Hand-over note: cane transloader for a harvest-fleet hire firm

The customer hires out harvest fleets to sugar mills. Drivers change every shift, machines run 20 hours a day in season, and repairs happen in a field yard. They want a satellite-guided transloader truck. It follows the harvester by itself. Then a driver takes it to the headland and pours the cane into a road trailer standing on its left. They plan on 150 a year.

What it must do:
- Carry 20 t of chopped cane at about 400 kg/m³.
- Keep pace with the harvester at up to 6 km/h. Climb 15% laden, in soil that resists rolling with 10% of the weight. Reach 50 km/h laden on level farm roads.
- Pour over trailer sides 4.0 m high. From stop to ready to drive: two minutes, not counting the time the cane takes to fall.
- Unload on ground 4% out of level without tipping over, even if the whole load sticks.

What it must fit:
- Rows are 1.5 m apart. The wheels run between them on a 3.0 m track, and 850 mm of bed, centred on each row, stays untouched.
- Harvester elevators clear 4.6 m.
- Laden, no axle above 12.5 t.
- Between farms it rides a low-loader: 20 t empty, 12 m long, 4.1 m wide.
- Fleet spares: 24 V; 22.5 inch wheels on ten M22 studs, 335 mm circle, 281 mm pilot. Recovery is by a 50 mm drawbar eye.

Safety and service:
- If electronics or oil pressure fail, the driver can still steer, and can still brake.
- Someone in the cab or standing at the tail can stop it.
- Mechanics must be safe under anything that moves.
- Expect dust, cane trash and 40 °C.

**Design reasoning**

**What the field and the trailer ask**

Laden, the truck weighs about 38 t: 20 t of cane and an estimated 18 t empty. A 15% slope plus 10% rolling resistance needs 25% of that weight, 93 kN, at the tyres. At 400 kg/m³ the load fills 50 m³. The hardest case is at the trailer, with the load high, turned over and stuck in the bin.

**Four axles on a 3 m track**

With the payload centred 4,500 mm behind axle 1, the rear pair takes 63% of it. With the truck's own weight I estimate 22 t behind and 16 t in front. A three-axle truck, perhaps 1 t lighter, would average 12.3 t an axle even with the load shared perfectly, which leaves no room under the 12.5 t limit. Two steered and two driven axles carry about 8 t and 11 t each.

Tyres 560 wide leave 940 mm of bed, so the guidance may wander 45 mm before it breaks into the protected 850.

**Getting over a 4 m side**

Tipping alone fails. With the pivot where it is, at 3,370 mm, the lip ends at 3.0 m after 110° of tip. Raising the whole bin to the 4.6 m limit gives only 3.5 m. A fixed pivot at 4.5 m above the same bin swings the lip inboard to 0.9 m from the centreline, so the cane lands on the truck.

The bin therefore lifts 1,450 mm first, which puts the lip at 4.41 m. A scissor lift under the floor would have to hold a load 1.9 m out to the side from a frame 860 wide. Two masts, leaning 14° towards the trailer, stand at the bin's ends and carry the lift outwards as well.

At 110° the shallowest part of the pouring wall still slopes down at 34°. The upright walls of the end bays slope at only 20°, so whether the bays empty fully needs a test.

**Keeping it upright**

With the load stuck at full tip, the centre of gravity of the whole truck is by estimate 1.5 m left and 4.7 m up. The left tyres are centred at 1.5 m, so on its wheels alone the truck has no margin. A hydraulic leg on each mast lands at 1.9 m, which leaves 0.4 m, or about 5°. The controller stops lift and tip at 3° of lean; the brief's 4% is 2.3°.

**Lift, tip and oil**

- **Lift:** cane, bin and carriage come to about 26 t, or 247 kN along the masts. Two 125 mm cylinders at 180 bar give 442 kN; the rest covers friction and starting.
- **Masts:** at full tip the load hangs 1.1 m outside the mast's foot, and the lift cylinders push 0.29 m off its middle. Each mast sees (230 kN × 1.1 m + 247 kN × 0.29 m) / 2 = 162 kNm. The 25 mm plate channel has a section modulus of about 3.0 million mm³, so 54 N/mm².
- **Wear pads:** acetal, 250 x 100, at about 6 N/mm². Slotted 1 mm shims take up weld scatter and wear.
- **Tip:** the load and bin ask about 415 kNm at the start. Two 180 mm cylinders push 916 kN on a 546 mm lever, giving 500 kNm.
- **Pivot pins:** at full pressure the net 343 kN on a 152 mm overhang bends the 120 mm pin with 52 kNm, or 307 N/mm². That calls for heat-treated 42CrMo4. Spherical bearings take up misalignment, so bin and carriage need no line boring.
- **Pump:** 80 cm³ at 1,300 rpm gives about 100 l/min. Legs, lift and tip take 55 s out and about 50 s back, at the valve block's 110 l/min.

**The bin**

The struck volume is about 44 m³. The missing 6 m³ heaps 0.26 m on average over a 23 m² opening, below the end crests. The floor and pouring wall are 4 mm sheet on box tube. The right side and the end frames are mostly mesh, which saves mass. The bays at the ends reach out past the masts and use room that would otherwise be lost.

**Driveline**

A 228 kW diesel with a crawler gear gives 12 kNm at the propeller shaft up to 6.7 km/h. Through 1.67:1 bevels and 3.75:1 hubs that makes 121 kN at the tyres. The driven axles carry 216 kN, so the 93 kN needs a grip of 0.43. One driven axle would need 0.86, which soil doesn't give.

Without hub reduction each half-shaft would carry 18.8 kNm and need a core near 59 mm, too thick for the spindle's 50 mm bore. With it, 5 kNm on the 38 mm spline root gives 455 N/mm². With the locks engaged, one wheel gripping alone at 0.7 makes that 570, so the hardening of the 42CrMo4 must be worked out for it before release. Five planets share the sun's torque at 28 kN a mesh.

The drive heads are bought. The arms are welded to suit the 3 m track.

**Steering that works without power**

Steering the second axle by wire would lose it with the current. Instead a relay rod ties it to the first. For both axles to turn about the middle of the rear pair, 35° in front calls for 24.3° behind; relay arms of 140 and 190 give 25°. An assist cylinder helps axle 2.

The foot valve works both brake circuits by air alone. Stop buttons in the cab and at the tail cut the valve board, the autopilot valve and the drive directly, and apply the spring brakes.

**Making 150 a year**

- **Structure:** laser-cut S355 plate and sawn box tube, welded in jigs. Flat profiles and straight cuts need no dies.
- **Frame rails:** 8 mm plate folded to 290 x 90 channels and riveted through the webs.
- **Hubs:** turned from heavy tube with a plate flange welded on. The flange is faced and drilled afterwards, true to the bearing seats.
- **Gears:** planets and suns are hobbed and case-hardened 16MnCr5. The ring is open so a broach passes through, then it is welded to its carrier.
- **Cab skins:** pressed DC01. Dies for 150 cabs make no sense, so I use panels from a truck cab already pressed in series.
- **Bought:** engine and gearbox, brakes, springs, wheels, cylinders, steering gear, glass and guidance.

**Lines that must flex**

The tipping lines and the cab's lines hang in free loops between two clamps. The tipping lines are fixed above mid-lift, so the loop rolls as the carriage rises. The cab's lines loop round the tilt axis. The steered brakes' lines come down on the kingpin axis, so steering mostly twists them.

**Assembly and service**

The frame is riveted first. Then come steering gear, engine, rear axles, front axles, subframe with masts and legs, tanks, carriage, bin, cab and wheels. For service the front guard folds down and the cab tilts 60° with its lines and steering shaft connected. A 40 mm pin through each mast holds the raised, empty bin.

**Check against the brief**

The model that follows doesn't yet have the props, the stronger leg cylinders, the folding feet, the second steering circuit, the link to the harvester or the sensors for people called for below. All six hold up its release.

Met:
- Pace: 6.7 km/h at full field torque, against 6.
- Trailer side: 4.41 m against 4.0.
- Track 3.0 m; height 4.11 m of 4.6; length 10.6 m of 12; width 3.7 m of 4.1.
- 24 V, wheel fixing and 50 mm coupling.
- Braking without electronics, and both stops.

Met on paper, to be tested:
- Axle loads about 11 t of 12.5; empty mass about 18 t of 20. Both rest on my estimate; the pieces must be totalled before release.
- Slope: 121 kN before losses against 93, but the soil must give a grip of 0.43.
- Unloading cycle: about 105 s of 120, before the time to engage the pump.
- The 850 mm bed, which depends on guidance within 45 mm.

Not shown yet, to be worked out and then tested:
- 20 t payload: the welds' life under it, at 20 hours a day, is unproven.
- Volume: 50 m³ only if the heap fills the crests' whole outline; if not, the sides must rise.
- 50 km/h: at 56 km/h the pull is 14.6 kN before losses, 3.9% of the weight, to be set against the drag of road and air; the tyres must be rated for 4 t each in front and 5.5 t behind at that speed.

- Laden stopping distance.
- Cooling and sealing in dust at 40 °C, from the radiator's heat balance on.

Missed in part:
- Following the harvester: the model has guidance and an autopilot valve, but still needs a link to the harvester, and sensors that stop the truck for people in the way.
- Safe work under moving parts: the mast pins hold the raised bin, but only oil holds the tilted cab and the tipped bin. Both still need a prop, and the pins must be worked out for a stuck load.
- 4% ground: the legs' feet would sink under a stuck load. Even on hard ground only 0.7° remains before the controller stops, and tyres and legs will give a little; how much must be calculated.
- If the left tyres carried nothing, the legs would average 165 kN upright on level ground and 175 kN on a 4% slope towards the trailer, which is up to 189 kN along the leg where soil grips the foot, against the 171 kN that each can push. The truck's weight lies 4.2 m behind axle 1, so the front leg takes 54% of the pair's load: 188 kN upright, 203 kN along it. Its check valve would have to hold the difference, at 214 bar in a cylinder made for 180, so the legs' cylinders and check valves must be rated for 250 bar.
- On a foot of 240 x 300 mm, the front leg's 188 kN presses 2.6 N/mm² into the ground, about ten times what firm soil bears. The feet must be larger, sized by a load test on the softest headland, and fold as the legs rise, because the stowed rear foot has under 40 mm to the tyre; any growth outwards comes off the 0.26 m that the lip reaches beyond them.
- Steering by hand without oil stays possible but will be heavy, and needs a test. The gear needs a second oil circuit, with its pump driven by the propeller shaft, to help the driver while the truck rolls.

Open, for the buyer to answer:
- The lip reaches 2.28 m from the centreline, only 0.26 m beyond the leg feet. Can every shift's drivers park that close?
- Turning a laden front axle at a standstill on hard ground takes about 11 kNm (78 kN × 0.7 grip × 0.2 m); the gear gives about 7. Is it enough that the truck steers only while it rolls, or must axle 1 get an assist cylinder too?
- At full lock the middle of axle 1 runs about 11 m from the turning centre, so are the headlands wide enough?
- The lowest plates over the beds clear 332 mm, and 50 less on the bump stops, before the tyres squash. How high are the beds?

design.py (build123d, millimetres) builds the pieces and their assembly, and ends with product, the parts list, where each made piece names the folder of its shop programs. Part 1 of 7:

FILE: design.py
"""Satellite-guided 8x4 sugarcane transloader: a cab-over truck on a 3 m track with a lifting, side-tipping bin.

x runs to the driver's left, y to the rear and z up, from the ground under the middle of the first axle.
"""

import functools
import math
import re
from collections import namedtuple

from build123d import *


# ---------------------------------------------------------------- main sizes
TRACK = 3000
STEERED, DRIVEN = (0, 2300), (5720, 7220)  # y of the axles
FRONT_R, REAR_R, TYRE_W = 538, 622, 560  # 560/45R22.5 and 560/60R22.5
STEER = (-7, -5)
PITMAN_RANGE = -45, 35  # 35 degrees each way on the first axle, 25 on the second
FRAME_X, RAIL_LOW, RAIL_TOP, RAIL_T, RAIL_FLANGE = 430, 840, 1130, 8, 90
RAIL_FRONT, RAIL_REAR = -1330, 8750
RAIL_MID, WEB_X = (RAIL_LOW + RAIL_TOP) / 2, FRAME_X - RAIL_T
SHAFT_Z = 850  # crankshaft and propeller shafts
MID = 4500  # y of the middle of the body
MAST_FOOT, MAST_LEAN = (1150, 1300), 14
LIFT, TIP, CAB_TILT, DOOR_SWING, GUARD_FOLD = 1450, 110, 60, 70, 90
SIDES, PAYLOAD = (1, -1), 20000

S355, S235, DC01 = "structural steel S355", "mild steel S235", "steel DC01"
CRMO, MNCR, BRONZE = "alloy steel 42CrMo4", "case-hardening steel 16MnCr5", "phosphor bronze"
BLUE, SLATE, BLACK, WHITE = "#47647f paint", "#5c6670 paint", "#29292b paint", "#eeeef0 paint"
DARK, GREY, PLASTIC, RUBBER = "#3d3b3c paint", "#8d9094 paint", "#2b2b2d plastic", "black rubber"

# ---------------------------------------------------------------- the list of pieces
PIECES = {}


def title(make):
    return re.sub(r" m(?=\d)", " M", make.__name__[5:].replace("_", " ").capitalize())


def made(material, finish, **more):
    def listed(make):
        PIECES[title(make)] = {"folder": make.__name__[5:], "material": material, "finish": finish, **more}
        return functools.cache(make)
    return listed


def bought(name, finish=None, kg=None, **more):
    def listed(make):
        PIECES[title(make)] = {"bought": name, **({"finish": finish} if finish else {}), **({"grams": kg * 1000} if kg else {}), **more}
        return functools.cache(make)
    return listed


PITCH = {3: 0.5, 4: 0.7, 6: 1, 8: 1.25, 10: 1.5, 12: 1.75, 14: 2, 16: 2, 20: 2.5, 22: 1.5, 24: 3, 75: 2}
CLEAR = {4: 4.5, 6: 6.6, 8: 9, 10: 11, 12: 13.5, 14: 15.5, 16: 17.5, 20: 22}


def threads(d, mouths, way, depth, male=False):
    """Threads of size d that run from each mouth along way."""
    return [{"male": male, "d": d, "pitch": PITCH[d], "from": list(m), "to": [a + depth * b for a, b in zip(m, way)]} for m in mouths]


# ---------------------------------------------------------------- plane geometry and placing
X, Y, Z = Vector(1, 0, 0), Vector(0, 1, 0), Vector(0, 0, 1)


def polar(r, angle):
    return r * math.cos(math.radians(angle)), r * math.sin(math.radians(angle))


def circle_of(d, count, first=0):
    return [polar(d / 2, first + 360 * k / count) for k in range(count)]


def grid(xs, ys):
    return [(x, y) for x in xs for y in ys]


def either(a, about=0):
    return about - a, about + a


def sized(points, d):
    return [(*p, d) for p in points]


def mirrored(half):
    """A whole outline from its half on the +x side."""
    return [*half, *[(-x, *rest) for x, *rest in reversed(half) if x]]


def oblong(x0, x1, y0, y1, r=0):
    return [(x0, y0, r), (x1, y0, r), (x1, y1, r), (x0, y1, r)]


def shifted(line, by):
    """The line moved to its left."""
    a, b = (Vector(p[0], p[1]) for p in line)
    step = Z.cross(b - a).normalized() * by
    return tuple(a + step)[:2], tuple(b + step)[:2]


def crossing(one, other):
    (a, b), (c, d) = ([Vector(p[0], p[1]) for p in line] for line in (one, other))
    return tuple(a + (b - a) * ((c - a).cross(d - c).Z / (b - a).cross(d - c).Z))[:2]


def beside(points, by):
    """An open run of points moved to its left."""
    lines = [shifted(pair, by) for pair in zip(points, points[1:])]
    return [lines[0][0], *(crossing(a, b) for a, b in zip(lines, lines[1:])), lines[-1][1]]


def level(z):
    return (0, z), (1, z)


def plumb(x):
    return (x, 0), (x, 1)


def frame(origin, z_dir=Z, x_dir=None):
    return Plane(origin=origin, x_dir=x_dir, z_dir=z_dir).location


def across(y):
    """A plane across the truck; its own x and y are the truck's x and z."""
    return frame((0, y, 0), -Y, X)


def along(x, y=0, z=0):
    """A plane along the truck; its own x and y are the truck's y and z."""
    return frame((x, y, z), X, Y)


def at(place, *point):
    return (place * Pos(*point)).position


# ---------------------------------------------------------------- features that many pieces share
def outline(corners, holes=(), plane=Plane.XY):
    """A sketch through corners (x, y) or (x, y, radius); a hole is (x, y, d) or corners of its own."""
    with BuildSketch() as sketch:
        add(Face(Wire.make_polygon([c[:2] for c in corners])))
        for x, y, *r in corners:
            if r and r[0]:
                fillet(sketch.vertices().sort_by_distance((x, y, 0))[0], r[0])
        for d in {h[2] for h in holes if isinstance(h, tuple)}:
            with Locations(*[h[:2] for h in holes if isinstance(h, tuple) and h[2] == d]):
                Circle(d / 2, mode=Mode.SUBTRACT)
        for window in (h for h in holes if isinstance(h, list)):
            add(outline(window), mode=Mode.SUBTRACT)
    return plane * sketch.sketch


def prism(corners, plane, start, end, mode=Mode.ADD, holes=()):
    """The outline on that plane, from start to end along the plane's normal."""
    extrude(outline(corners, holes, plane.offset(start)), end - start, dir=plane.z_dir, mode=mode)


def block(xs, ys, zs, r=0, mode=Mode.ADD):
    """A box between those bounds, with its edges rounded by r."""
    box = Solid.make_box(*(abs(b - a) for a, b in (xs, ys, zs)), Plane((min(xs), min(ys), min(zs))))
    add(box.fillet(r, box.edges()) if r else box, mode=mode)


def rod(d, a, b, mode=Mode.ADD):
    way = Vector(b) - Vector(a)
    add(Solid.make_cylinder(d / 2, way.length, Plane(origin=a, z_dir=way)), mode=mode)


def drill(d, mouths, way, depth):
    add([Solid.make_cylinder(d / 2, depth, Plane(origin=m, z_dir=way)) for m in mouths], mode=Mode.SUBTRACT)


def tap(listed):
    """The holes and studs of a list of threads."""
    ways = [Vector(t["to"]) - Vector(t["from"]) for t in listed]
    add([Solid.make_cylinder(t["d"] / 2, way.length, Plane(origin=t["from"], z_dir=way)) for t, way in zip(listed, ways)], mode=Mode.ADD if listed[0]["male"] else Mode.SUBTRACT)


def spin(corners, place=Location(), mode=Mode.ADD):
    """An outline of (radius, z) revolved about the z of that place."""
    add(Solid.revolve(outline(corners, plane=Plane.XZ).face(), 360, Axis.Z).moved(place), mode=mode)


def hexagon(flats):
    return circle_of(flats / math.cos(math.pi / 6), 6)


# The cut edges of all steel sheet, plate and pressings are brushed to a break of 0.3 before painting; they are drawn square
def plate(corners, t, holes=()):
    """Flat sheet about the XY plane."""
    with BuildPart() as part:
        prism(corners, Plane.XY, -t / 2, t / 2, holes=holes)
    return part.part


def disc(d, t, holes=()):
    with BuildPart() as part:
        Cylinder(d / 2, t)
        for x, y, hole in holes:
            drill(hole, [(x, y, -t)], Z, 2 * t)
    return part.part


def strip(points, t, r):
    """The section of sheet t thick whose middle runs through points, bent to the inside radius r."""
    turns = [(Vector(b) - Vector(a)).cross(Vector(c) - Vector(b)).Z > 0 for a, b, c in zip(points, points[1:], points[2:])]
    left = [(*p, k) for p, k in zip(beside(points, t / 2), [0, *(r if turn else r + t for turn in turns), 0])]
    right = [(*p, k) for p, k in zip(beside(points, -t / 2), [0, *(r + t if turn else r for turn in turns), 0])]
    return right + left[::-1]


def folded(points, t, r, length, plane=Plane.XY):
    """Folded sheet, centred on the plane of its section."""
    with BuildPart() as part:
        prism(strip(points, t, r), plane, -length / 2, length / 2)
    return part.part


Member = namedtuple("Member", "section length mitres place")


def member(section, a, b, start=None, end=None):
    """Box tube (w in the plane, h, wall) on the line from a to b, cut square there or where it meets the lines start and end."""
    p, q = (Vector(crossing((a, b), cut) if cut else point) for point, cut in ((a, start), (b, end)))
    heading = math.degrees(math.atan2((q - p).Y, (q - p).X))
    slants = [math.degrees(math.atan2(c[1][1] - c[0][1], c[1][0] - c[0][0])) if c else heading + 90 for c in (start, end)]
    return Member(section, (q - p).length, [(heading - s) % 180 - 90 for s in slants], Pos(p) * Rot(0, 0, heading))


def tube(section, length, mitres=(0, 0), *_):
    """Cold-formed box tube along x from the origin."""
    w, h, wall = section
    first, last = (w * math.tan(math.radians(m)) for m in mitres)
    with BuildPart() as part:
        bore = oblong(*either(w / 2 - wall), *either(h / 2 - wall), wall)
        prism(oblong(*either(w / 2), *either(h / 2), 2 * wall), Plane.YZ, -2 * w, length + 2 * w, holes=[bore])
        prism([(-first, -w), (length - last, -w), (length + last, w), (first, w)], Plane.XY, -h, h, Mode.INTERSECT)
    return part.part


def bolted_tube(section, length, stations, way, d):
    """Box tube whose wall on that side takes bolts; the far wall has holes for the socket."""
    with BuildPart() as part:
        add(tube(section, length))
        drill(CLEAR[d], [(x, 0, 0) for x in stations], way, max(section))
        drill(2.5 * d, [(x, 0, 0) for x in stations], -way, max(section))
    return part.part


def stepped(z, *steps, edge=1, bore=False):
    """A turned contour of (radius, z) from z through steps (diameter, end), with its sharp edges chamfered."""
    way, points = -1 if bore else 1, []
    for k, (d, end) in enumerate(steps):
        before, after = (not 0 <= j < len(steps) or way * (d - steps[j][0]) > 2 * edge for j in (k - 1, k + 1))
        points += [(d / 2 - way * edge, z), (d / 2, z + edge)] if before else [(d / 2, z)]
        points += [(d / 2, end - edge), (d / 2 - way * edge, end)] if after else [(d / 2, end)]
        z = end
    return points


def turned(outside, inside=None):
    with BuildPart() as part:
        spin(outside + (inside or [(0, outside[0][1]), (0, outside[-1][1])])[::-1])
    return part.part


def flank(module, teeth, r, thin=0):
    """Half the angle that a 20 degree involute tooth takes at the radius r."""
    pitch, involute = module * teeth / 2, lambda a: math.tan(a) - a
    pressure = math.acos(min(pitch * math.cos(math.radians(20)) / r, 1))
    return math.degrees((math.pi * module / 2 - thin) / (2 * pitch) + involute(math.radians(20)) - involute(pressure))


def gear(module, teeth, thin=0, addendum=1, dedendum=1.25):
    """The sketch of a spur gear with a tooth on +x; thin comes off each tooth's thickness."""
    pitch = module * teeth / 2
    root, tip = pitch - dedendum * module, pitch + addendum * module
    low = max(root, pitch * math.cos(math.radians(20)))
    radii, step = (low, low + 0.4 * (tip - low), tip), 360 / teeth
    edges = []
    for k in range(teeth):
        rise, fall = ([polar(r, k * step + s * flank(module, teeth, r, thin)) for r in radii] for s in (-1, 1))
        foot = flank(module, teeth, low, thin)
        gap = [polar(root, k * step + a) for a in (foot, step / 2, step - foot)]
        edges += [Edge.make_three_point_arc(*p) for p in (rise, (rise[2], polar(tip, k * step), fall[2]), fall[::-1], gap)]
        if low > root:
            edges += [Edge.make_line(fall[0], gap[0]), Edge.make_line(gap[2], polar(low, (k + 1) * step - foot))]
    return Face(Wire(edges))


def bent(points, d, r, wall=0):
    """Rod or tube bent through points to the centre-line radius r."""
    with BuildPart() as part:
        with BuildLine() as path:
            FilletPolyline(*points, radius=r)
        with BuildSketch(Plane(origin=points[0], z_dir=Vector(points[1]) - Vector(points[0]))):
            Circle(d / 2)
            if wall:
                Circle(d / 2 - wall, mode=Mode.SUBTRACT)
        sweep(path=path.wire())
    return part.part


# ---------------------------------------------------------------- fasteners
# Bolts are class 10.9 and go into tapped holes with thread locker; nuts have nylon inserts, but for the full nuts of the suspension
HEADS = {6: (10, 4, 5.2), 8: (13, 5.3, 6.8), 10: (16, 6.4, 8.4), 12: (18, 7.5, 10.8), 14: (21, 8.8, 12.8), 16: (24, 10, 14.8), 20: (30, 12.5, 18), 24: (36, 15, 21.5)}


def bolt(d, length):
    with BuildPart() as part:
        prism(hexagon(HEADS[d][0]), Plane.XY, 0, HEADS[d][1])
        rod(d, (0, 0, -length), (0, 0, 0))
    return part.part


def nut(d):
    flats, _, high = HEADS[d]
    with BuildPart() as part:
        prism(hexagon(flats), Plane.XY, 0, high)
        spin([(0, high), (0.47 * flats, high), (0.4 * flats, high + 0.3 * d), (0, high + 0.3 * d)])
        drill(d, [(0, 0, 0)], Z, 2 * high)
    return part.part


def full_nut(d):
    with BuildPart() as part:
        prism(hexagon(HEADS[d][0]), Plane.XY, 0, HEADS[d][2], holes=[(0, 0, d)])
    return part.part


def rivet(grip):
    with BuildPart() as part:
        spin([(0, 9.6), (8, 7.2), (14, 0), (8, 0), (8, -grip), (14, -grip), (8, -grip - 7.2), (0, -grip - 9.6)])
    return part.part


def pan_screw(d, length, head, high):
    with BuildPart() as part:
        spin([(0, -length), (d / 2, -length), (d / 2, 0), (head / 2, 0), (head / 2, high, high / 2), (0, high)])
    return part.part


@bought("ISO4017 M6x16")
def make_bolt_m6x16():
    return bolt(6, 16)


@bought("ISO4017 M6x40")
def make_bolt_m6x40():
    return bolt(6, 40)


@bought("ISO4017 M8x20")
def make_pinch_bolt():
    return bolt(8, 20)


@bought("ISO4017 M10x20")
def make_bolt_m10x20():
    return bolt(10, 20)


@bought("ISO4017 M10x25")
def make_bolt_m10x25():
    return bolt(10, 25)


@bought("ISO4017 M10x30")
def make_bolt_m10x30():
    return bolt(10, 30)


@bought("ISO4017 M10x180")
def make_bolt_m10x180():
    return bolt(10, 180)


@bought("ISO4017 M12x30")
def make_bolt_m12x30():
    return bolt(12, 30)


@bought("ISO4017 M14x30")
def make_bolt_m14x30():
    return bolt(14, 30)


@bought("ISO4017 M16x35")
def make_bolt_m16x35():
    return bolt(16, 35)


@bought("ISO4017 M16x40")
def make_bolt_m16x40():
    return bolt(16, 40)


@bought("ISO4017 M16x45")
def make_bolt_m16x45():
    return bolt(16, 45)


@bought("ISO4017 M20x35")
def make_bolt_m20x35():
    return bolt(20, 35)


@bought("ISO4017 M20x55")
def make_bolt_m20x55():
    return bolt(20, 55)


@bought("ISO4017 M20x70")
def make_bolt_m20x70():
    return bolt(20, 70)


@bought("ISO4017 M20x90")
def make_bolt_m20x90():
    return bolt(20, 90)


@bought("ISO4017 M20x160")
def make_bolt_m20x160():
    return bolt(20, 160)


@bought("ISO7040 M10")
def make_nut_m10():
    return nut(10)


@bought("ISO7040 M12")
def make_nut_m12():
    return nut(12)


@bought("ISO7040 M16")
def make_nut_m16():
    return nut(16)


@bought("ISO7040 M20")
def make_nut_m20():
    return nut(20)


@bought("ISO4032 M20")
def make_u_bolt_nut():
    """Class 10."""
    return full_nut(20)


@bought("hexagon bolt with plain shank, ISO 4014 M24 x 130, class 10.9", "zinc steel", 0.57, threads=threads(24, [(0, 0, -130)], Z, 54, male=True))
def make_rod_bolt():
    return bolt(24, 130)


@bought("all-metal lock nut ISO 7042 M24, class 10", "zinc steel", 0.11, threads=threads(24, [(0, 0, 0)], Z, HEADS[24][2]))
def make_rod_nut():
    return full_nut(24)


DOWEL_D, DOWEL_L, DOWEL_HOLE = 12, 24, 16
DOWEL_PRESS, DOWEL_SLIP, DOWEL_POSITION = DOWEL_D - 0.02, DOWEL_D + 0.06, 0.04  # its two holes, and the zone that their axes lie in


@bought("ISO2338 12x24")
def make_dowel():
    with BuildPart() as part:
        rod(DOWEL_D, (0, 0, 0), (0, 0, DOWEL_L))
    return part.part


@bought("RIVET 16x18")
def make_rivet_16x18():
    return rivet(18)


@bought("RIVET 16x20")
def make_rivet_16x20():
    return rivet(20)


@bought("RIVET 16x28")
def make_rivet_16x28():
    return rivet(28)


@bought("RIVET 16x30")
def make_rivet_16x30():
    return rivet(30)


@bought("RIVET 16x38")
def make_rivet_16x38():
    return rivet(38)


@bought("ISO7045 M3x8")
def make_board_screw():
    return pan_screw(3, 8, 5.6, 2.4)


@bought("ISO7045 M4x12")
def make_lid_screw():
    return pan_screw(4, 12, 8, 3.1)


@bought("ISO7045 M6x16")
def make_handle_screw():
    return pan_screw(6, 16, 12, 4.6)


@bought("TAPPING 4.8x16")
def make_trim_screw():
    return pan_screw(4.8, 16, 9.5, 3.7)


@bought("ISO10642 M10x30")
def make_pad_screw():
    with BuildPart() as part:
        spin([(0, -30), (5, -30), (5, -6.2), (11.2, 0), (0, 0)])
    return part.part


NIPPLE_THREAD = threads(6, [(0, 0, 0)], -Z, 6, male=True)


@bought("grease nipple DIN 71412 A M6", "zinc steel", 0.003, threads=NIPPLE_THREAD)
def make_grease_nipple():
    with BuildPart() as part:
        prism(hexagon(7), Plane.XY, 0, 3)
        spin([(0, 3), (2.4, 3), (2.4, 7), (3.25, 8), (2, 10.5), (0, 10.5)])
        tap(NIPPLE_THREAD)
    return part.part


def greased(outside, inside, thread):
    """A turned boss, drilled through to the room between its bushes."""
    with BuildPart() as part:
        add(turned(outside, inside))
        tap(thread)
        rod(6 - PITCH[6], thread[0]["from"], (0, 0, thread[0]["from"][2]), Mode.SUBTRACT)
    return part.part


BUSH_PRESS, BUSH_PLAY = 0.09, 0.07  # a bronze bush is that much over its seat, and its bore closes by that much as it is pressed in
WASHER_T = 8


@bought("end washer 22 x 76 x 8", "zinc steel", material=S235)
def make_end_washer():
    return turned(stepped(0, (76, WASHER_T)), [(11, 0), (11, WASHER_T)])


PIN_HEAD, PIN_TAP, PIN_DRILL = 10, 34, 44


def pin_contour(d, length):
    """A headed pin: its shank runs from z = 0 down, to take an end washer and an M20 bolt."""
    return stepped(-length, (d - 0.06, 0), (d + 16, PIN_HEAD))


def pin_thread(length):
    return threads(20, [(0, 0, -length)], Z, PIN_TAP)


def pin(d, length):
    with BuildPart() as part:
        add(turned(pin_contour(d, length)))
        drill(20, [(0, 0, -length)], Z, PIN_TAP)
        drill(20 - PITCH[20], [(0, 0, -length)], Z, PIN_DRILL)
    return part.part


BALL_D, BALL_RISE = 40, 38  # the ball's centre stands that far off the face that takes its stud
STUD_THREAD = threads(20, [(0, 0, -BALL_RISE)], -Z, 20, male=True)


def ball_stud():
    with BuildPart() as part:
        Sphere(BALL_D / 2)
        spin([(0, 0), (11, 0), (11, -17), (15, 9 - BALL_RISE), (0, 9 - BALL_RISE)])
        prism(hexagon(36), Plane.XY, -BALL_RISE, 9 - BALL_RISE)
        tap(STUD_THREAD)
    return part.part


def ball_socket(centre, up):
    """The housing of a ball joint, open toward its stud."""
    spin([(0, -11), (28, -11), (32, -7), (32, 18), (22, 28), (0, 28)], frame(centre, up))
    add(Solid.make_sphere(BALL_D / 2 + 0.05).moved(frame(centre, up)), mode=Mode.SUBTRACT)


Ram = namedtuple("Ram", "bore outside rod closed stroke base piston gland")


def barrel(ram):
    """The tube of a cylinder along z, from its base eye at the origin."""
    room = ram.base + ram.piston + ram.stroke
    foot, top, r = ram.base * 0.5, room + ram.gland, ram.outside / 2
    spin([(0, foot), (r * 0.7, foot), (r, ram.base * 0.8), (r, room), (r + 3, room), (r + 3, top), (ram.rod / 2 + 0.05, top),
          (ram.rod / 2 + 0.05, room), (ram.bore / 2, room), (ram.bore / 2, ram.base), (0, ram.base)])


def piston(ram):
    """The piston and rod of that cylinder, drawn in."""
    rod(ram.bore - 0.1, (0, 0, ram.base), (0, 0, ram.base + ram.piston))
    rod(ram.rod, (0, 0, ram.base), (0, 0, ram.closed - ram.base * 0.42))


# ---------------------------------------------------------------- clamps at both ends of the loops that flex
# A clamp stands on z = 0 and holds a row of lines, which run along y, between each two of its bolts
LINE_CLAMP_W, LINE_CLAMP_H, ROW_PITCH, ROW_W = 30, 30, 80, 68
TIP_LINES, BRAKE_LINES, HEATER_LINES, AIR_LINES, LOOM_LINES = (6, 19, 19), (12, 12, 5), (16, 16), (10,) * 6, (6, 14, 6, 8, 10, 6)
CLAMP_BAR_T, FIRST_ROW = 10, 75  # the first row's middle, from the welded end of its bar
BAR_ROWS = FIRST_ROW, FIRST_ROW + ROW_PITCH


def row_bolts(*rows):
    return sorted({(x, 0) for middle in rows for x in either(ROW_PITCH / 2, middle)})


def abreast(lines):
    """The diameter of each line of a row, and how far it lies from the row's middle."""
    gap = (ROW_W - sum(lines)) / len(lines)
    return [(d, sum(lines[:k]) + k * gap + (d + gap - ROW_W) / 2) for k, d in enumerate(lines)]


def line_clamp(*rows):
    """Its two halves, rubber insert, bolt sleeves and cover plate are drawn as one"""
    bolts = row_bolts(*(k * ROW_PITCH for k in range(len(rows))))
    with BuildPart() as part:
        prism(oblong(bolts[0][0] - 10, bolts[-1][0] + 10, *either(LINE_CLAMP_W / 2), 4), Plane.XY, 0, LINE_CLAMP_H, holes=sized(bolts, CLEAR[6]))
        for k, lines in enumerate(rows):
            for d, x in abreast(lines):
                drill(d, [(k * ROW_PITCH + x, -LINE_CLAMP_W / 2, LINE_CLAMP_H / 2)], Y, LINE_CLAMP_W)
    return part.part


@bought("multi-line clamp for 2 x 19 and 1 x 6, with rubber insert, steel bolt sleeves and cover plate", PLASTIC, 0.14)
def make_tip_hose_clamp():
    return line_clamp(TIP_LINES)


@bought("multi-line clamp for 2 x 12 and 1 x 5, with rubber insert, steel bolt sleeves and cover plate", PLASTIC, 0.15)
def make_brake_hose_clamp():
    return line_clamp(BRAKE_LINES)


@bought("multi-line clamp for 2 x 16, with rubber insert, steel bolt sleeves and cover plate", PLASTIC, 0.15)
def make_heater_hose_clamp():
    return line_clamp(HEATER_LINES)


@bought("double multi-line clamp for 1 x 14, 7 x 10, 1 x 8 and 3 x 6, with rubber inserts, steel bolt sleeves and cover plate", PLASTIC, 0.26)
def make_cab_line_clamp():
    return line_clamp(AIR_LINES, LOOM_LINES)


def bar_threads(bolts):
    return threads(6, [(*p, CLAMP_BAR_T / 2) for p in bolts], -Z, CLAMP_BAR_T)


def clamp_bar(width, bolts):
    """A flat bar that is welded on by its end at x = 0, tapped for the bolts of its clamps."""
    end = max(x for x, _ in bolts) + 20
    return plate([(0, -width / 2), (end, -width / 2, 10), (end, width / 2, 10), (0, width / 2)], CLAMP_BAR_T, sized(bolts, 6))


@made(S355, BLACK, threads=bar_threads(row_bolts(*BAR_ROWS)))
def make_clamp_bar():
    return clamp_bar(40, row_bolts(*BAR_ROWS))


# ---------------------------------------------------------------- chassis frame
RIVET_HOLE = 16.2
BOGIE_Y, TOW_Y = sum(DRIVEN) / 2, 8650
CROSSMEMBERS = (-1230, 1750, 3500, 4900, BOGIE_Y)
CROSS_RIVETS, CROSS_Z, CROSS_END_T = grid(either(72), either(70, RAIL_MID)), 1025, 10
BRACKET_RIVETS, BRACKET_T = grid(either(35), either(60, RAIL_MID)), 10
HANGER_RIVETS, HANGER_T = grid(either(35), (RAIL_MID - 90, RAIL_MID + 60)), 12
HEAVY_T = 20  # the plates that carry the engine, the tanks, the bogie and the cylinders
SPRING_X, SPRING_W, SPRING_HALF, SPRING_EYE_Z, SHACKLE_Z = 494, 80, 800, 745, 645
HANGERS = [y + s * SPRING_HALF for y in STEERED for s in SIDES]
ENGINE_FEET, ENGINE_FOOT_X, ENGINE_SHELF_Z = (-600, 560), 300, 1080
ENGINE_RIVETS = grid(either(35), (RAIL_MID - 90, RAIL_MID - 20))
CAB_POST_Y, TILT_PLATE_Y, ANCHOR_Y = 330, -200, 3290
BATTERY_ARMS, AIR_ARMS, SILENCER_ARMS, FUEL_ARMS = (3680, 4200), (4600, 5300), (960, 1160), (3800, 4600)
ARMS = {1: BATTERY_ARMS + AIR_ARMS, -1: SILENCER_ARMS + FUEL_ARMS}
TIES, TIE_BOLTS = (1320, 2700, 4400, 5500, 7600, 8420), grid(either(35), either(55, RAIL_MID))
TRUNNION_RIVETS = grid(either(190) + either(310), (RAIL_MID, *either(70, RAIL_MID)))
ANCHOR_RIVETS = grid((-45,), either(70, RAIL_MID))
JUNCTIONS, UNIT_BOLTS = (2050, 7900), grid(either(40), (0,))  # the loom's boxes inside the left rail; the two M6 bolts of each electrical unit
ISOLATOR_AT = (sum(BATTERY_ARMS) / 2, 1060)
GEAR_Y, GEAR_Z = -1000, 960  # the steering gear's sector shaft
GEAR_BOLTS = grid(either(70), (915, 1065))
RELAY_Y, RELAY_BOLTS = 1170, grid(either(35), (915, 1065))  # the relay lever that steers the second axle


def riveted(side):
    """Each group of rivets in that rail: its y, pattern, and the plate outside and inside the web."""
    return [
        *[(y, CROSS_RIVETS, outer, CROSS_END_T) for y, outer in zip((*CROSSMEMBERS, TOW_Y), (FRONT_PLATE_T, 0, HEAVY_T * (side > 0), 0, HEAVY_T, 0))],
        (BOGIE_Y, TRUNNION_RIVETS, HEAVY_T, 0),
        *[(y, HANGER_RIVETS, HANGER_T, 0) for y in HANGERS],
        *[(y, BRACKET_RIVETS, BRACKET_T, 0) for y in (*STEERED, CAB_POST_Y)],
        *[(y, ENGINE_RIVETS, 0, HEAVY_T) for y in ENGINE_FEET],
        *[(y, BRACKET_RIVETS[1:3], HEAVY_T, 0) for y in ARMS[side]],
        (ANCHOR_Y, ANCHOR_RIVETS, HEAVY_T, 0) if side > 0 else (TILT_PLATE_Y, BRACKET_RIVETS, HEAVY_T, 0),
    ]


def rail(side):
    """A folded channel with its web's outer face on x = 0."""
    x, half = -side * RAIL_T / 2, (RAIL_TOP - RAIL_LOW - RAIL_T) / 2
    section = [(-side * RAIL_FLANGE, -half), (x, -half), (x, half), (-side * RAIL_FLANGE, half)]
    mouths = lambda y, pattern: [(-10, y + dy, z - RAIL_MID) for dy, z in pattern]
    with BuildPart() as part:
        prism(strip(section, RAIL_T, 18), Plane.XZ, -RAIL_REAR, -RAIL_FRONT)
        drill(RIVET_HOLE, [m for y, pattern, *_ in riveted(side) for m in mouths(y, pattern)], X, 20)
        drill(CLEAR[16], [m for y in TIES for m in mouths(y, TIE_BOLTS)] + (mouths(GEAR_Y, GEAR_BOLTS) + mouths(RELAY_Y, RELAY_BOLTS) if side > 0 else []), X, 20)
        if side > 0:
            drill(CLEAR[6], [m for y, z in (*grid(JUNCTIONS, (CROSS_Z,)), ISOLATOR_AT) for m in mouths(y, [(a, z) for a, _ in UNIT_BOLTS])], X, 20)
    return part.part


@made(S355, BLACK)
def make_left_rail():
    return rail(1)


@made(S355, BLACK)
def make_right_rail():
    return rail(-1)


CROSS_WEB, CROSS_T = 45, 6  # the web's rear face
RADIATOR_BOLTS, HANGER_BOLTS = either(280), either(110)


@made(S235, BLACK)
def make_crossmember():
    """One channel for all stations, with holes for the radiator and the centre bearing."""
    y = CROSS_WEB - CROSS_T / 2
    with BuildPart() as part:
        add(folded([(-CROSS_WEB, -57), (y, -57), (y, 57), (-CROSS_WEB, 57)], CROSS_T, 8, 2 * (WEB_X - CROSS_END_T), Plane.YZ))
        drill(CLEAR[12], [(x, 0, 0) for x in RADIATOR_BOLTS + HANGER_BOLTS], Y, 50)
        drill(40, [(360, 0, 0)], Y, 50)  # way for the loom in its conduit
    return part.part


@made(S235, BLACK)
def make_crossmember_end():
    return plate(oblong(-100, 100, -105, 112, 12), CROSS_END_T, [(y, z - RAIL_MID, RIVET_HOLE) for y, z in CROSS_RIVETS])


TOW_BEAM, TOW_PLATE_T, TOW_BOLTS = (100, 180, 10), 25, grid(either(80), either(50))  # ISO 3584 class 3: four M20 on 160 x 100
TOW_FACE = TOW_Y + TOW_BEAM[0] / 2 + TOW_PLATE_T


@made(S355, BLACK)
def make_tow_beam():
    return tube(TOW_BEAM, 2 * (WEB_X - CROSS_END_T))


@made(S355, BLACK, threads=threads(20, [(*p, TOW_PLATE_T / 2) for p in TOW_BOLTS], -Z, TOW_PLATE_T))
def make_tow_plate():
    return plate(oblong(-115, 115, -78, 78, 15), TOW_PLATE_T, sized(TOW_BOLTS, 20))


CAB_PIVOT, GUARD_PIVOT, GUARD_PIN = (-1370, 1290), (-1590, 560), (-1590, 594)
BUMPER_BOLTS, FRONT_PLATE_T = grid((-1363,), (760, 960)), 12


@made(S355, BLACK)
def make_front_bracket():
    """Carries the cab's pivot on a gooseneck, the bumper, and the guard's pivot under the bumper."""
    corners = [(-1120, 860, 20), (-1120, 1130, 60), (-1270, 1335, 60), (-1408, 1335, 35), (-1408, 1252, 30), (-1325, 1235, 20), (-1325, 1060, 20),
               (-1393, 1010, 20), (-1393, 614, 8), (-1635, 614, 40), (-1635, 505, 40), (-1330, 505, 80), (-1200, 760, 60)]
    holes = [(CROSSMEMBERS[0] + y, z, RIVET_HOLE) for y, z in CROSS_RIVETS] + sized(BUMPER_BOLTS, CLEAR[16]) + sized([CAB_PIVOT, GUARD_PIVOT], 20.3) + [(*GUARD_PIN, 12.5)]
    return plate(corners, FRONT_PLATE_T, holes)


def bracket(points, holes, t, r):
    """A strip folded on the x-z section through points, with x = 0 on the rail's web."""
    with BuildPart() as part:
        add(folded(points, t, r, 120, Plane.XZ))
        drill(RIVET_HOLE, [(-t, y, z) for y, z in holes], X, 2 * t)
    return part.part


HANGER_W = 2 * (SPRING_X - FRAME_X)


@made(S355, BLACK)
def make_spring_hanger():
    """An upright channel whose flanges reach down beside the spring: the upper hole takes an eye, the lower one a shackle."""
    near, far, bend, flat, low, top = HANGER_T / 2, HANGER_W - HANGER_T / 2, HANGER_T + 20, 68, SHACKLE_Z - 40, 1080
    web, rib = flat + bend - HANGER_T / 2, 80
    with BuildPart() as part:
        prism(strip([(near, -90), (near, web), (far, web), (far, -30)], HANGER_T, bend - HANGER_T), Plane.XY, low, top)
        block((0, HANGER_W), (flat, 120), (low, SPRING_EYE_Z + 30), mode=Mode.SUBTRACT)
        prism([(rib, top), (rib, 870, 15), (HANGER_W, 870), (HANGER_W, top)], Plane.XZ, -120, 120, Mode.SUBTRACT)
        drill(RIVET_HOLE, [(0, y, z) for y, z in HANGER_RIVETS], X, HANGER_T)
        drill(20.5, [(0, 0, z) for z in (SPRING_EYE_Z, SHACKLE_Z)], X, HANGER_W)
    return part.part


@made(S355, BLACK)
def make_engine_bracket():
    z = ENGINE_SHELF_Z - HEAVY_T / 2
    with BuildPart() as part:
        add(bracket([(-HEAVY_T / 2, 868), (-HEAVY_T / 2, z), (ENGINE_FOOT_X - WEB_X - 35, z)], ENGINE_RIVETS, HEAVY_T, 50))
        drill(CLEAR[16], [(ENGINE_FOOT_X - WEB_X, 0, z - 10)], Z, 20)
    return part.part


SILL_X, SILL, CAB_FLOOR_Z = 390, (80, 80, 4), 1620
CAB_POST_TOP, LATCH_BOLTS = 1480, grid((SILL_X - 20,), either(38))
CLEANER_BOLTS = grid(either(35), (1340,))


@made(S355, BLACK)
def make_cab_post():
    z = CAB_POST_TOP - BRACKET_T / 2
    with BuildPart() as part:
        add(bracket([(BRACKET_T / 2, 890), (BRACKET_T / 2, z), (-100, z)], BRACKET_RIVETS, BRACKET_T, 15))
        drill(CLEAR[10], [(x - FRAME_X, y, z - 10) for x, y in LATCH_BOLTS], Z, 20)
        drill(CLEAR[10], [(-5, y, z) for y, z in CLEANER_BOLTS], X, 20)
    return part.part


LATCH_THREADS = threads(10, [(x - FRAME_X, y, 0) for x, y in LATCH_BOLTS], Z, 25)
CAB_LOCK, LOCK_H, LOCK_Z, LOCK_LUG_T, LOCK_STROKE = "cab lock with spring bolt, drawn back by the tilt pump", CAB_FLOOR_Z - SILL[0] - CAB_POST_TOP, 36, 12, 35


@bought(CAB_LOCK, BLACK, 3, threads=LATCH_THREADS)
def make_cab_lock():
    with BuildPart() as part:
        block((-95, 0), either(55), (0, LOCK_H))
        rod(44, (-165, 0, LOCK_Z), (-95, 0, LOCK_Z))
        block(either(LOCK_LUG_T / 2 + 1.5, SILL_X - FRAME_X), either(55), (14, LOCK_H), mode=Mode.SUBTRACT)
        drill(20.1, [(-105, 0, LOCK_Z)], X, 95)
        drill(30.1, [(-105, 0, LOCK_Z)], -X, 15 + LOCK_STROKE)
        tap(LATCH_THREADS)
    return part.part


@bought(CAB_LOCK, "steel", 0.3)
def make_cab_bolt():
    with BuildPart() as part:
        add(turned(stepped(-120, (30, -105), (20, -15))).moved(along(0, 0, LOCK_Z)))
    return part.part


@made(S355, BLACK)
def make_cab_lock_lug():
    return plate([(-45, LOCK_H), (-24, 16, 12), (24, 16, 12), (45, LOCK_H)], LOCK_LUG_T, [(0, LOCK_Z, 22)])


TILT_BASE, TILT_EYE = (TILT_PLATE_Y, RAIL_MID), (-900, 1490)


@made(S355, BLACK, threads=threads(20, [(0, RAIL_MID, HEAVY_T / 2)], -Z, HEAVY_T))
def make_tilt_plate():
    return plate(oblong(-65, 65, 890, 1080, 15), HEAVY_T, [*sized(BRACKET_RIVETS, RIVET_HOLE), (0, RAIL_MID, 20)])


ARM, ARM_TOP, ARM_REACH, ARM_BOLTS = (80, 60, 5), 720, 570, (540, 940)


@made(S355, BLACK)
def make_arm_plate():
    return plate(oblong(-60, 60, 610, 1080, 12), HEAVY_T, sized(BRACKET_RIVETS[1:3], RIVET_HOLE))


@made(S355, BLACK)
def make_anchor_plate():
    """Takes the second axle's assist cylinder, and shares the rivets of a crossmember."""
    rivets = ANCHOR_RIVETS + [(CROSSMEMBERS[2] - ANCHOR_Y + y, z) for y, z in CROSS_RIVETS]
    return plate(oblong(-80, 320, 610, 1090, 15), HEAVY_T, sized(rivets, RIVET_HOLE))


@made(S355, BLACK)
def make_tank_arm():
    return bolted_tube(ARM, ARM_REACH, [x - FRAME_X - HEAVY_T for x in ARM_BOLTS], Y, 12)


# ---------------------------------------------------------------- power unit and tanks
POWER = "7.2 l six-cylinder turbodiesel 228 kW 1200 Nm with clutch, 16-speed gearbox, air-shifted power take-off, starter 24 V and alternator 28 V 80 A"
GEARBOX_END, OUTPUT_END, PUMP_AT = 1330, 1400, (-140, -165)
ENGINE_THREADS = threads(16, [(x, y, ENGINE_SHELF_Z - SHAFT_Z) for x in either(ENGINE_FOOT_X) for y in ENGINE_FEET], Z, 35)
PUMP_FLANGE = grid(either(40), either(40))  # ISO 7653: four M12 on 80 x 80
PUMP_BOLTS = [(PUMP_AT[0] + x, PUMP_AT[1] + z) for x, z in PUMP_FLANGE]
PUMP_THREADS = threads(12, [(x, GEARBOX_END, z) for x, z in PUMP_BOLTS], -Y, 30)
FAN_Y, FAN_Z = -850, 1100


@bought(POWER, "#4b4f52 paint", 620, threads=ENGINE_THREADS)
def make_engine():
    shelf = ENGINE_SHELF_Z - SHAFT_Z
    with BuildPart() as part:
        prism(mirrored([(190, -90), (190, 120), (140, 260), (140, 560)]), Plane.XZ, -240, 760)  # block and head
        block(either(115), (-740, 220), (540, 700), 30)  # rocker cover
        block(either(165), (-740, -240), (-220, -60), 30)  # sump, ahead of the axle
        rod(500, (0, 240, 0), (0, 480, 0))  # SAE 2 flywheel housing
        rod(220, (0, -820, 0), (0, -760, 0))  # damper and pulley
        rod(110, (0, FAN_Y, FAN_Z - SHAFT_Z), (0, -760, FAN_Z - SHAFT_Z))
        rod(150, (200, -780, 420), (200, -590, 420))  # alternator
        rod(120, (235, -90, -20), (235, 260, -20))  # starter
        rod(90, (170, -500, 520), (170, 200, 520))  # inlet manifold
        rod(70, (-165, -660, 470), (-165, 150, 470))  # exhaust manifold
        rod(170, (-235, -330, 400), (-235, -120, 400))  # turbocharger
        block((130, 270), (-420, -200), (130, 350), 15)  # air compressor and steering pump
        for y in ENGINE_FEET:  # feet on rubber mounts
            block(either(335), either(45, y), (shelf + 15, shelf + 48))
            for x in either(ENGINE_FOOT_X):
                rod(68, (x, y, shelf), (x, y, shelf + 15))
        block(either(90), (400, 605), (shelf, shelf + 48))
        tap(ENGINE_THREADS)
    return part.part


@bought(POWER, "#8b8f93 paint", 290, threads=PUMP_THREADS)
def make_gearbox():
    with BuildPart() as part:
        spin([(0, 0), (225, 0), (225, 20), (190, 150), (0, 150)], frame((0, 480, 0), Y))  # clutch housing
        prism(oblong(-215, 190, -240, 200, 45), Plane.XZ, -GEARBOX_END, -620)
        for y in range(720, 1300, 130):
            prism(oblong(-225, 200, -250, 210, 55), Plane.XZ, -y - 12, -y)
        block(either(80), (800, 1200), (190, 255), 12)  # shift unit
        drill(70.1, [(0, GEARBOX_END, 0)], -Y, 150)
        drill(110, [(0, GEARBOX_END - 120, 0)], -Y, 30)
        tap(PUMP_THREADS)
    return part.part


FLANGE_D, FLANGE_T, FLANGE_BOLTS = 180, 20, circle_of(150, 4, 45)  # ISO 12667 T180 flange: four M14 on 150; its cross serration carries the torque and is left out


def flange_threads(y, way, z=0):
    return threads(14, [(a, y, z + b) for a, b in FLANGE_BOLTS], way, FLANGE_T)


@bought(POWER, "steel", 12, threads=flange_threads(OUTPUT_END, -Y))
def make_gearbox_output():
    with BuildPart() as part:
        rod(109, (0, GEARBOX_END - 149.9, 0), (0, GEARBOX_END - 120.1, 0))
        rod(70, (0, GEARBOX_END - 130, 0), (0, OUTPUT_END, 0))
        rod(FLANGE_D, (0, OUTPUT_END - FLANGE_T, 0), (0, OUTPUT_END, 0))
        tap(flange_threads(OUTPUT_END, -Y))
    return part.part


@bought(POWER, "#ded8b8 plastic", 7)
def make_cooling_fan():
    with BuildPart() as part:
        rod(200, (0, 0, 0), (0, 0, 70))
        blade = Solid.make_box(205, 95, 4, Plane((85, -47.5, -2)))
        add([blade.moved(Rot(0, 0, 40 * k) * Pos(0, 0, 35) * Rot(35, 0, 0)) for k in range(9)])
    return part.part


@bought("piston pump 80 cm3, 100 l/min at 1300 rpm and 180 bar, ISO 7653 flange", BLACK, 14)
def make_hydraulic_pump():
    """It serves the legs and the bin only: the take-off is engaged at a standstill, with the engine held at 1300 rpm."""
    with BuildPart() as part:
        prism(oblong(-54, 54, -54, 54, 12), Plane.XY, 0, 15, holes=sized(PUMP_FLANGE, CLEAR[12]))
        rod(84, (0, 0, 15), (0, 0, 150))
        block(either(26), either(60), (140, 230), 12)
    return part.part


RADIATOR_Y, COWL_END = CROSSMEMBERS[0] + CROSS_WEB, 310  # two thirds of the blades' depth lie inside the cowl
RADIATOR_THREADS = threads(12, [(x, 0, CROSS_Z - FAN_Z) for x in RADIATOR_BOLTS], Y, 30)


@bought("radiator and intercooler pack with fan cowl", "aluminium", 55, threads=RADIATOR_THREADS)
def make_radiator():
    with BuildPart() as part:
        block(either(325), (0, 150), either(380))
        for z in range(-330, 331, 60):
            block(either(250), (0, 8), either(22, z), mode=Mode.SUBTRACT)
        rod(640, (0, 150, 0), (0, COWL_END, 0))
        drill(610, [(0, COWL_END, 0)], -Y, COWL_END - 155)
        tap(RADIATOR_THREADS)
    return part.part


CLEANER_THREADS = threads(10, [(0, y, z) for y, z in CLEANER_BOLTS], -X, 25)


@bought("air cleaner with raised intake", PLASTIC, 18, threads=CLEANER_THREADS)
def make_air_cleaner():
    with BuildPart() as part:
        block((-30, 0), (-55, 290), (1290, 1390))
        rod(240, (-20, 275, 1400), (-480, 275, 1400))
        block((-470, -270), (185, 325), (1450, 2750), 35)
        block((-520, -220), (170, 370), (2700, 2920), 45)
        tap(CLEANER_THREADS)
    return part.part


def feet(arms):
    """The tapped feet of a unit that stands on two tank arms, about its own middle."""
    return threads(12, [(x - sum(ARM_BOLTS) / 2, y - sum(arms) / 2, 0) for x in ARM_BOLTS for y in arms], Z, 28)


@bought("diesel tank 300 l with straps and urea compartment", PLASTIC, 48, threads=feet(FUEL_ARMS))
def make_fuel_tank():
    with BuildPart() as part:
        prism(oblong(-320, 270, 30, 560, 90), Plane.XZ, -560, 560)
        for y in either((FUEL_ARMS[1] - FUEL_ARMS[0]) / 2):
            prism(oblong(-326, 276, 0, 566, 40), Plane.XZ, y - 30, y + 30)
        prism(oblong(-314, 264, 36, 554, 84), Plane.XZ, -554, 554, Mode.SUBTRACT)
        rod(100, (-180, -220, 557), (-180, -220, 610))
        tap(feet(FUEL_ARMS))
    return part.part


@bought("silencer with urea catalyst", "stainless steel", 60, threads=feet(SILENCER_ARMS))
def make_silencer():
    with BuildPart() as part:
        block(either(270), either(180), (0, 380), 40)
        rod(110, (-150, 170, 110), (-150, 300, 110))
        drill(100, [(-150, 300, 110)], -Y, 80)
        tap(feet(SILENCER_ARMS))
    return part.part


@bought("three 40 l air reservoirs on saddles, 10 bar, with dryer, four-circuit protection valve, a relay valve for each brake circuit and 24 V brake modulator", "#55585b paint", 62, threads=feet(AIR_ARMS))
def make_air_reservoirs():
    with BuildPart() as part:
        for y in either((AIR_ARMS[1] - AIR_ARMS[0]) / 2):
            prism([(-240, 0), (250, 0), (250, 420), (70, 420), (-240, 150)], Plane.XZ, y - 25, y + 25)
        for x, z in ((-130, 150), (160, 150), (160, 420)):
            spin([(0, -450), (120, -450, 70), (120, 450, 70), (0, 450)], frame((x, 0, z), Y))
        tap(feet(AIR_ARMS))
    return part.part


BATTERY, BOX_T, BOX_H = (513, 223, 223), 3, 260
BOX_HOLES = [t["from"] for t in feet(BATTERY_ARMS)]
EXTINGUISHER_BOLTS = grid(either(40), (-100,))


@bought("starter battery 12 V 170 Ah", PLASTIC, 45)
def make_battery():
    with BuildPart() as part:
        block(either(BATTERY[0] / 2), either(BATTERY[1] / 2), (0, BATTERY[2] - 20))
        for y in either(70):
            rod(18, (-220, y, BATTERY[2] - 20), (-220, y, BATTERY[2]))
    return part.part


@made(S235, BLACK)
def make_battery_tray():
    x = BATTERY[0] / 2 + BOX_T / 2 + 5
    with BuildPart() as part:
        add(folded([(-x, 190), (-x, BOX_T / 2), (x, BOX_T / 2), (x, 190)], BOX_T, 4, 580, Plane.XZ))
        drill(CLEAR[12], BOX_HOLES, Z, BOX_T)
    return part.part


@made(S235, BLACK)
def make_battery_cover():
    y, z = BATTERY[1] + BOX_T / 2 + 2, 1.5 * BOX_T
    with BuildPart() as part:
        add(folded([(-290, z), (-y, z), (-y, BOX_H - BOX_T / 2), (y, BOX_H - BOX_T / 2), (y, z), (290, z)], BOX_T, 4, BATTERY[0], Plane.YZ))
        drill(CLEAR[12], BOX_HOLES, Z, 3 * BOX_T)
        drill(CLEAR[10], [(x, y, BOX_H) for x, y in EXTINGUISHER_BOLTS], -Z, BOX_T)
    return part.part

@bought("rubber hold-down block 300 x 80 x 51", RUBBER, 1.3, material="rubber NR")
def make_battery_block():
    with BuildPart() as part:
        block((-100, 200), either(40), (BOX_T + BATTERY[2] - 20, BOX_H - BOX_T))
    return part.part


UNIT_THREADS = threads(6, [(*p, 0) for p in UNIT_BOLTS], Z, 16)


@bought("battery master switch 24 V 250 A with fuses: 400 A for the starter and alternator, 50 A for the cab", "#c8302c plastic", 1.2, threads=UNIT_THREADS)
def make_master_switch():
    with BuildPart() as part:
        prism(oblong(-80, 80, -45, 45, 10), Plane.XY, 0, 65)
        rod(44, (0, 0, 65), (0, 0, 80))
        block(either(35), either(7), (80, 100), 4)
        tap(UNIT_THREADS)
    return part.part


@bought("sealed junction box with terminals and cable glands", PLASTIC, 0.6, threads=UNIT_THREADS)
def make_junction_box():
    with BuildPart() as part:
        prism(oblong(-60, 60, -50, 50, 8), Plane.XY, 0, 85)
        tap(UNIT_THREADS)
    return part.part


EXTINGUISHER_THREADS = threads(10, [(x, y, 0) for x, y in EXTINGUISHER_BOLTS], Z, 26)


@bought("fire extinguisher 4 kg in its stand", "#e6e4e2 paint", 7, threads=EXTINGUISHER_THREADS)
def make_extinguisher():
    with BuildPart() as part:
        spin([(0, 0), (68, 0), (68, 320, 55), (16, 335), (16, 375), (0, 375)], Pos(0, EXTINGUISHER_BOLTS[0][1], 0))
        block((-15, 75), either(10, EXTINGUISHER_BOLTS[0][1]), (365, 385))
        tap(EXTINGUISHER_THREADS)
    return part.part


COUPLING_T = 32


@bought("tow coupling 50 mm, flange 160 x 100", BLACK, 38)
def make_tow_coupling():
    with BuildPart() as part:
        prism(oblong(-105, 105, -72, 72, 20), Plane.XZ, -COUPLING_T, 0, holes=sized(TOW_BOLTS, CLEAR[20]))
        block(either(55), (10, 235), either(90), 20)
        block(either(60), (110, 240), either(45), mode=Mode.SUBTRACT)
        rod(48, (0, 170, -100), (0, 170, 160))
    return part.part


# ---------------------------------------------------------------- wheel ends: z runs outward from the middle of the tyre
STUDS, PILOT_D, WHEEL_SEAT, WHEEL_DISC_T = circle_of(335, 10), 281, 60, 14  # ISO 4107: ten M22 x 1.5 on 335, 281 pilot
RIM_R, RIM_HALF, LUGS = 286, 203, 20  # 16.00 x 22.5 rim
HUB_FLANGE_T, FLANGE_PLATE_T, HUB_SHOULDER, HUB_FACE, DRUM_BORE = 20, 25, WHEEL_SEAT + 1, 100, 270
BEARING_BORE, BEARING_D, BEARING_W, INNER_BEARING, OUTER_BEARING = 90, 140, 32, -50, 60  # 32018 X
CONE_SEAT, SEAT_FILLET = BEARING_BORE - 0.02, 2  # the largest fillet that the cone's corner clears
BRAKE_SEAT, END_PLATE_T, SPIGOT_D, BRAKE_PILOT_D, CHAMBER_AT, CHAMBER_D = -200, 25, 148, 118, 222, 104
BRAKE_BOLTS, COVER_BOLTS, DOWELS = grid(either(98), either(25) + either(75)), circle_of(259, 12, 15), circle_of(259, 6)


def tyre(r):
    """A flotation tyre: hollow carcass and two rows of slanted lugs."""
    half, bead, belly = TYRE_W / 2, RIM_HALF - 12, RIM_R + 80
    both = lambda side: side + [(a, -b, *c) for a, b, *c in reversed(side)]
    lug = [(-32, -12), (26, -12), (112, 150), (135, half + 5), (55, half + 5), (38, 165)]
    outer = both([(RIM_R, -bead), (RIM_R + 16, -bead), (RIM_R + 22, -bead - 30), (belly - 22, 19 - half), (belly + 20, 4 - half), (r - 90, 12 - half), (r - 50, 45 - half), (r - 30, -110)])
    inner = both([(RIM_R, 30 - bead), (RIM_R + 30, 22 - bead), (belly, 30 - half), (r - 110, 40 - half), (r - 72, 65 - half), (r - 52, -110)])
    with BuildPart() as part:
        feet = [Wire.make_polygon([(r - 150, y, (-1) ** k * z) for y, z in lug]) for k in range(2 * LUGS)]
        add([Solid.extrude(Face(foot), 155 * X).rotate(Axis.Z, 180 * k / LUGS) for k, foot in enumerate(feet)], clean=False)
        spin(both([(r - 105, -half), (r - 55, 6 - half), (r - 26, 30 - half), (r - 9, -185), (r, -90)]), mode=Mode.INTERSECT)
        spin(outer + inner[::-1])
    return part.part


def rim():
    face, lip = WHEEL_SEAT + WHEEL_DISC_T, RIM_HALF - 12
    with BuildPart() as part:
        spin([(RIM_R - 8, -RIM_HALF), (RIM_R + 14, -RIM_HALF), (RIM_R + 14, -lip), (RIM_R, -lip), (RIM_R, lip), (RIM_R + 14, lip), (RIM_R + 14, RIM_HALF),
              (RIM_R - 8, RIM_HALF), (RIM_R - 8, 150), (245, 140), (200, face), (PILOT_D / 2, face), (PILOT_D / 2, WHEEL_SEAT),
              (207, WHEEL_SEAT), (253, 128), (RIM_R - 8, 135)])
        drill(26, [(x, y, WHEEL_SEAT) for x, y in STUDS], Z, WHEEL_DISC_T + 1)
        drill(34, [(x, y, WHEEL_SEAT) for x, y in circle_of(456, 10, 18)], Z, 90)  # hand holes
    return part.part


FRONT_WHEEL, REAR_WHEEL = "wheel 16.00 x 22.5 with flotation tyre 560/45R22.5", "wheel 16.00 x 22.5 with flotation tyre 560/60R22.5"


@bought(FRONT_WHEEL, "#3a3535 rubber", 98, material="rubber NR")
def make_front_tyre():
    return tyre(FRONT_R)


@bought(REAR_WHEEL, "#3a3535 rubber", 128, material="rubber NR")
def make_rear_tyre():
    return tyre(REAR_R)


@bought(FRONT_WHEEL, "#6a6664 paint", 72, material=S355)
def make_front_rim():
    return rim()


@bought(REAR_WHEEL, "#6a6664 paint", 72, material=S355)
def make_rear_rim():
    return rim()


@bought("wheel nut M22 x 1.5 with captive washer", "zinc steel", 0.16, threads=threads(22, [(0, 0, 0)], Z, 27))
def make_wheel_nut():
    with BuildPart() as part:
        prism(hexagon(32), Plane.XY, 6, 27)
        rod(44, (0, 0, 0), (0, 0, 6))
        drill(22, [(0, 0, 0)], Z, 27)
    return part.part


DRUM_FACE = WHEEL_SEAT - HUB_FLANGE_T
STUD_THREADS = threads(22, [(x, y, WHEEL_SEAT + 5) for x, y in STUDS], Z, 42, male=True)


@bought("brake drum 410 x 180 with ten M22 x 1.5 studs and pulse ring", "cast iron", 52, threads=STUD_THREADS)
def make_brake_drum():
    with BuildPart() as part:
        spin([(DRUM_BORE / 2, DRUM_FACE), (200, DRUM_FACE), (220, 10), (220, -150), (228, -155), (228, -180), (205, -180), (205, 5), (190, DRUM_FACE - 14), (DRUM_BORE / 2, DRUM_FACE - 14)])
        add([Solid.make_cylinder(11, 67, Plane((x, y, DRUM_FACE))) for x, y in STUDS])
    return part.part


@bought("wedge drum brake 410 x 180 with service and spring chamber and wheel speed sensor", BLACK, 34)
def make_brake():
    pilot = BRAKE_PILOT_D / 2 + 0.05
    with BuildPart() as part:
        spin([(pilot + ROOT_FILLET, 0), (225, 0), (225, 10), (pilot, 10), (pilot, ROOT_FILLET)], Pos(0, 0, BRAKE_SEAT))  # back plate, piloted on the spindle
        for side in SIDES:  # lined shoes on their webs
            shoe = Plane.XY.rotated((0, 0, 90 - 90 * side - 62))
            revolve(outline([(184, -175), (204, -175), (204, 0), (184, 0), (184, -80), (140, -80), (140, -95), (184, -95)],
                            plane=Plane(origin=(0, 0, 0), x_dir=shoe.x_dir, z_dir=-shoe.y_dir)), Axis.Z, 124)
        for y in either(160):  # expander and anchor
            block(either(95), either(22, y - math.copysign(8, y)), (BRAKE_SEAT + 10, -70))
        rod(CHAMBER_D, (0, CHAMBER_AT, BRAKE_SEAT), (0, CHAMBER_AT, BRAKE_SEAT - 130))
        drill(CLEAR[16], [(x, y, BRAKE_SEAT) for x, y in BRAKE_BOLTS], Z, 10)
    return part.part


CUP_SEAT, HUB_WAIST, CASE_BORE, SPIGOT_END, SPIGOT_PLAY = BEARING_D - 0.05, 240, 238, HUB_FACE + 6, 0.1  # the cup's seat is P7
HUB_STEPS = (200, 20), (HUB_WAIST, HUB_SHOULDER), (PILOT_D - 0.2, HUB_FACE)
HUB_OUTSIDE, REAR_HUB_OUTSIDE = stepped(-70, *HUB_STEPS), stepped(-70, *HUB_STEPS, (CASE_BORE - SPIGOT_PLAY, SPIGOT_END))
HUB_INSIDE, REAR_HUB_INSIDE = (stepped(-70, (149.95, -54), (CUP_SEAT, INNER_BEARING + BEARING_W), (126, OUTER_BEARING), (CUP_SEAT, end), bore=True) for end in (HUB_FACE, SPIGOT_END))
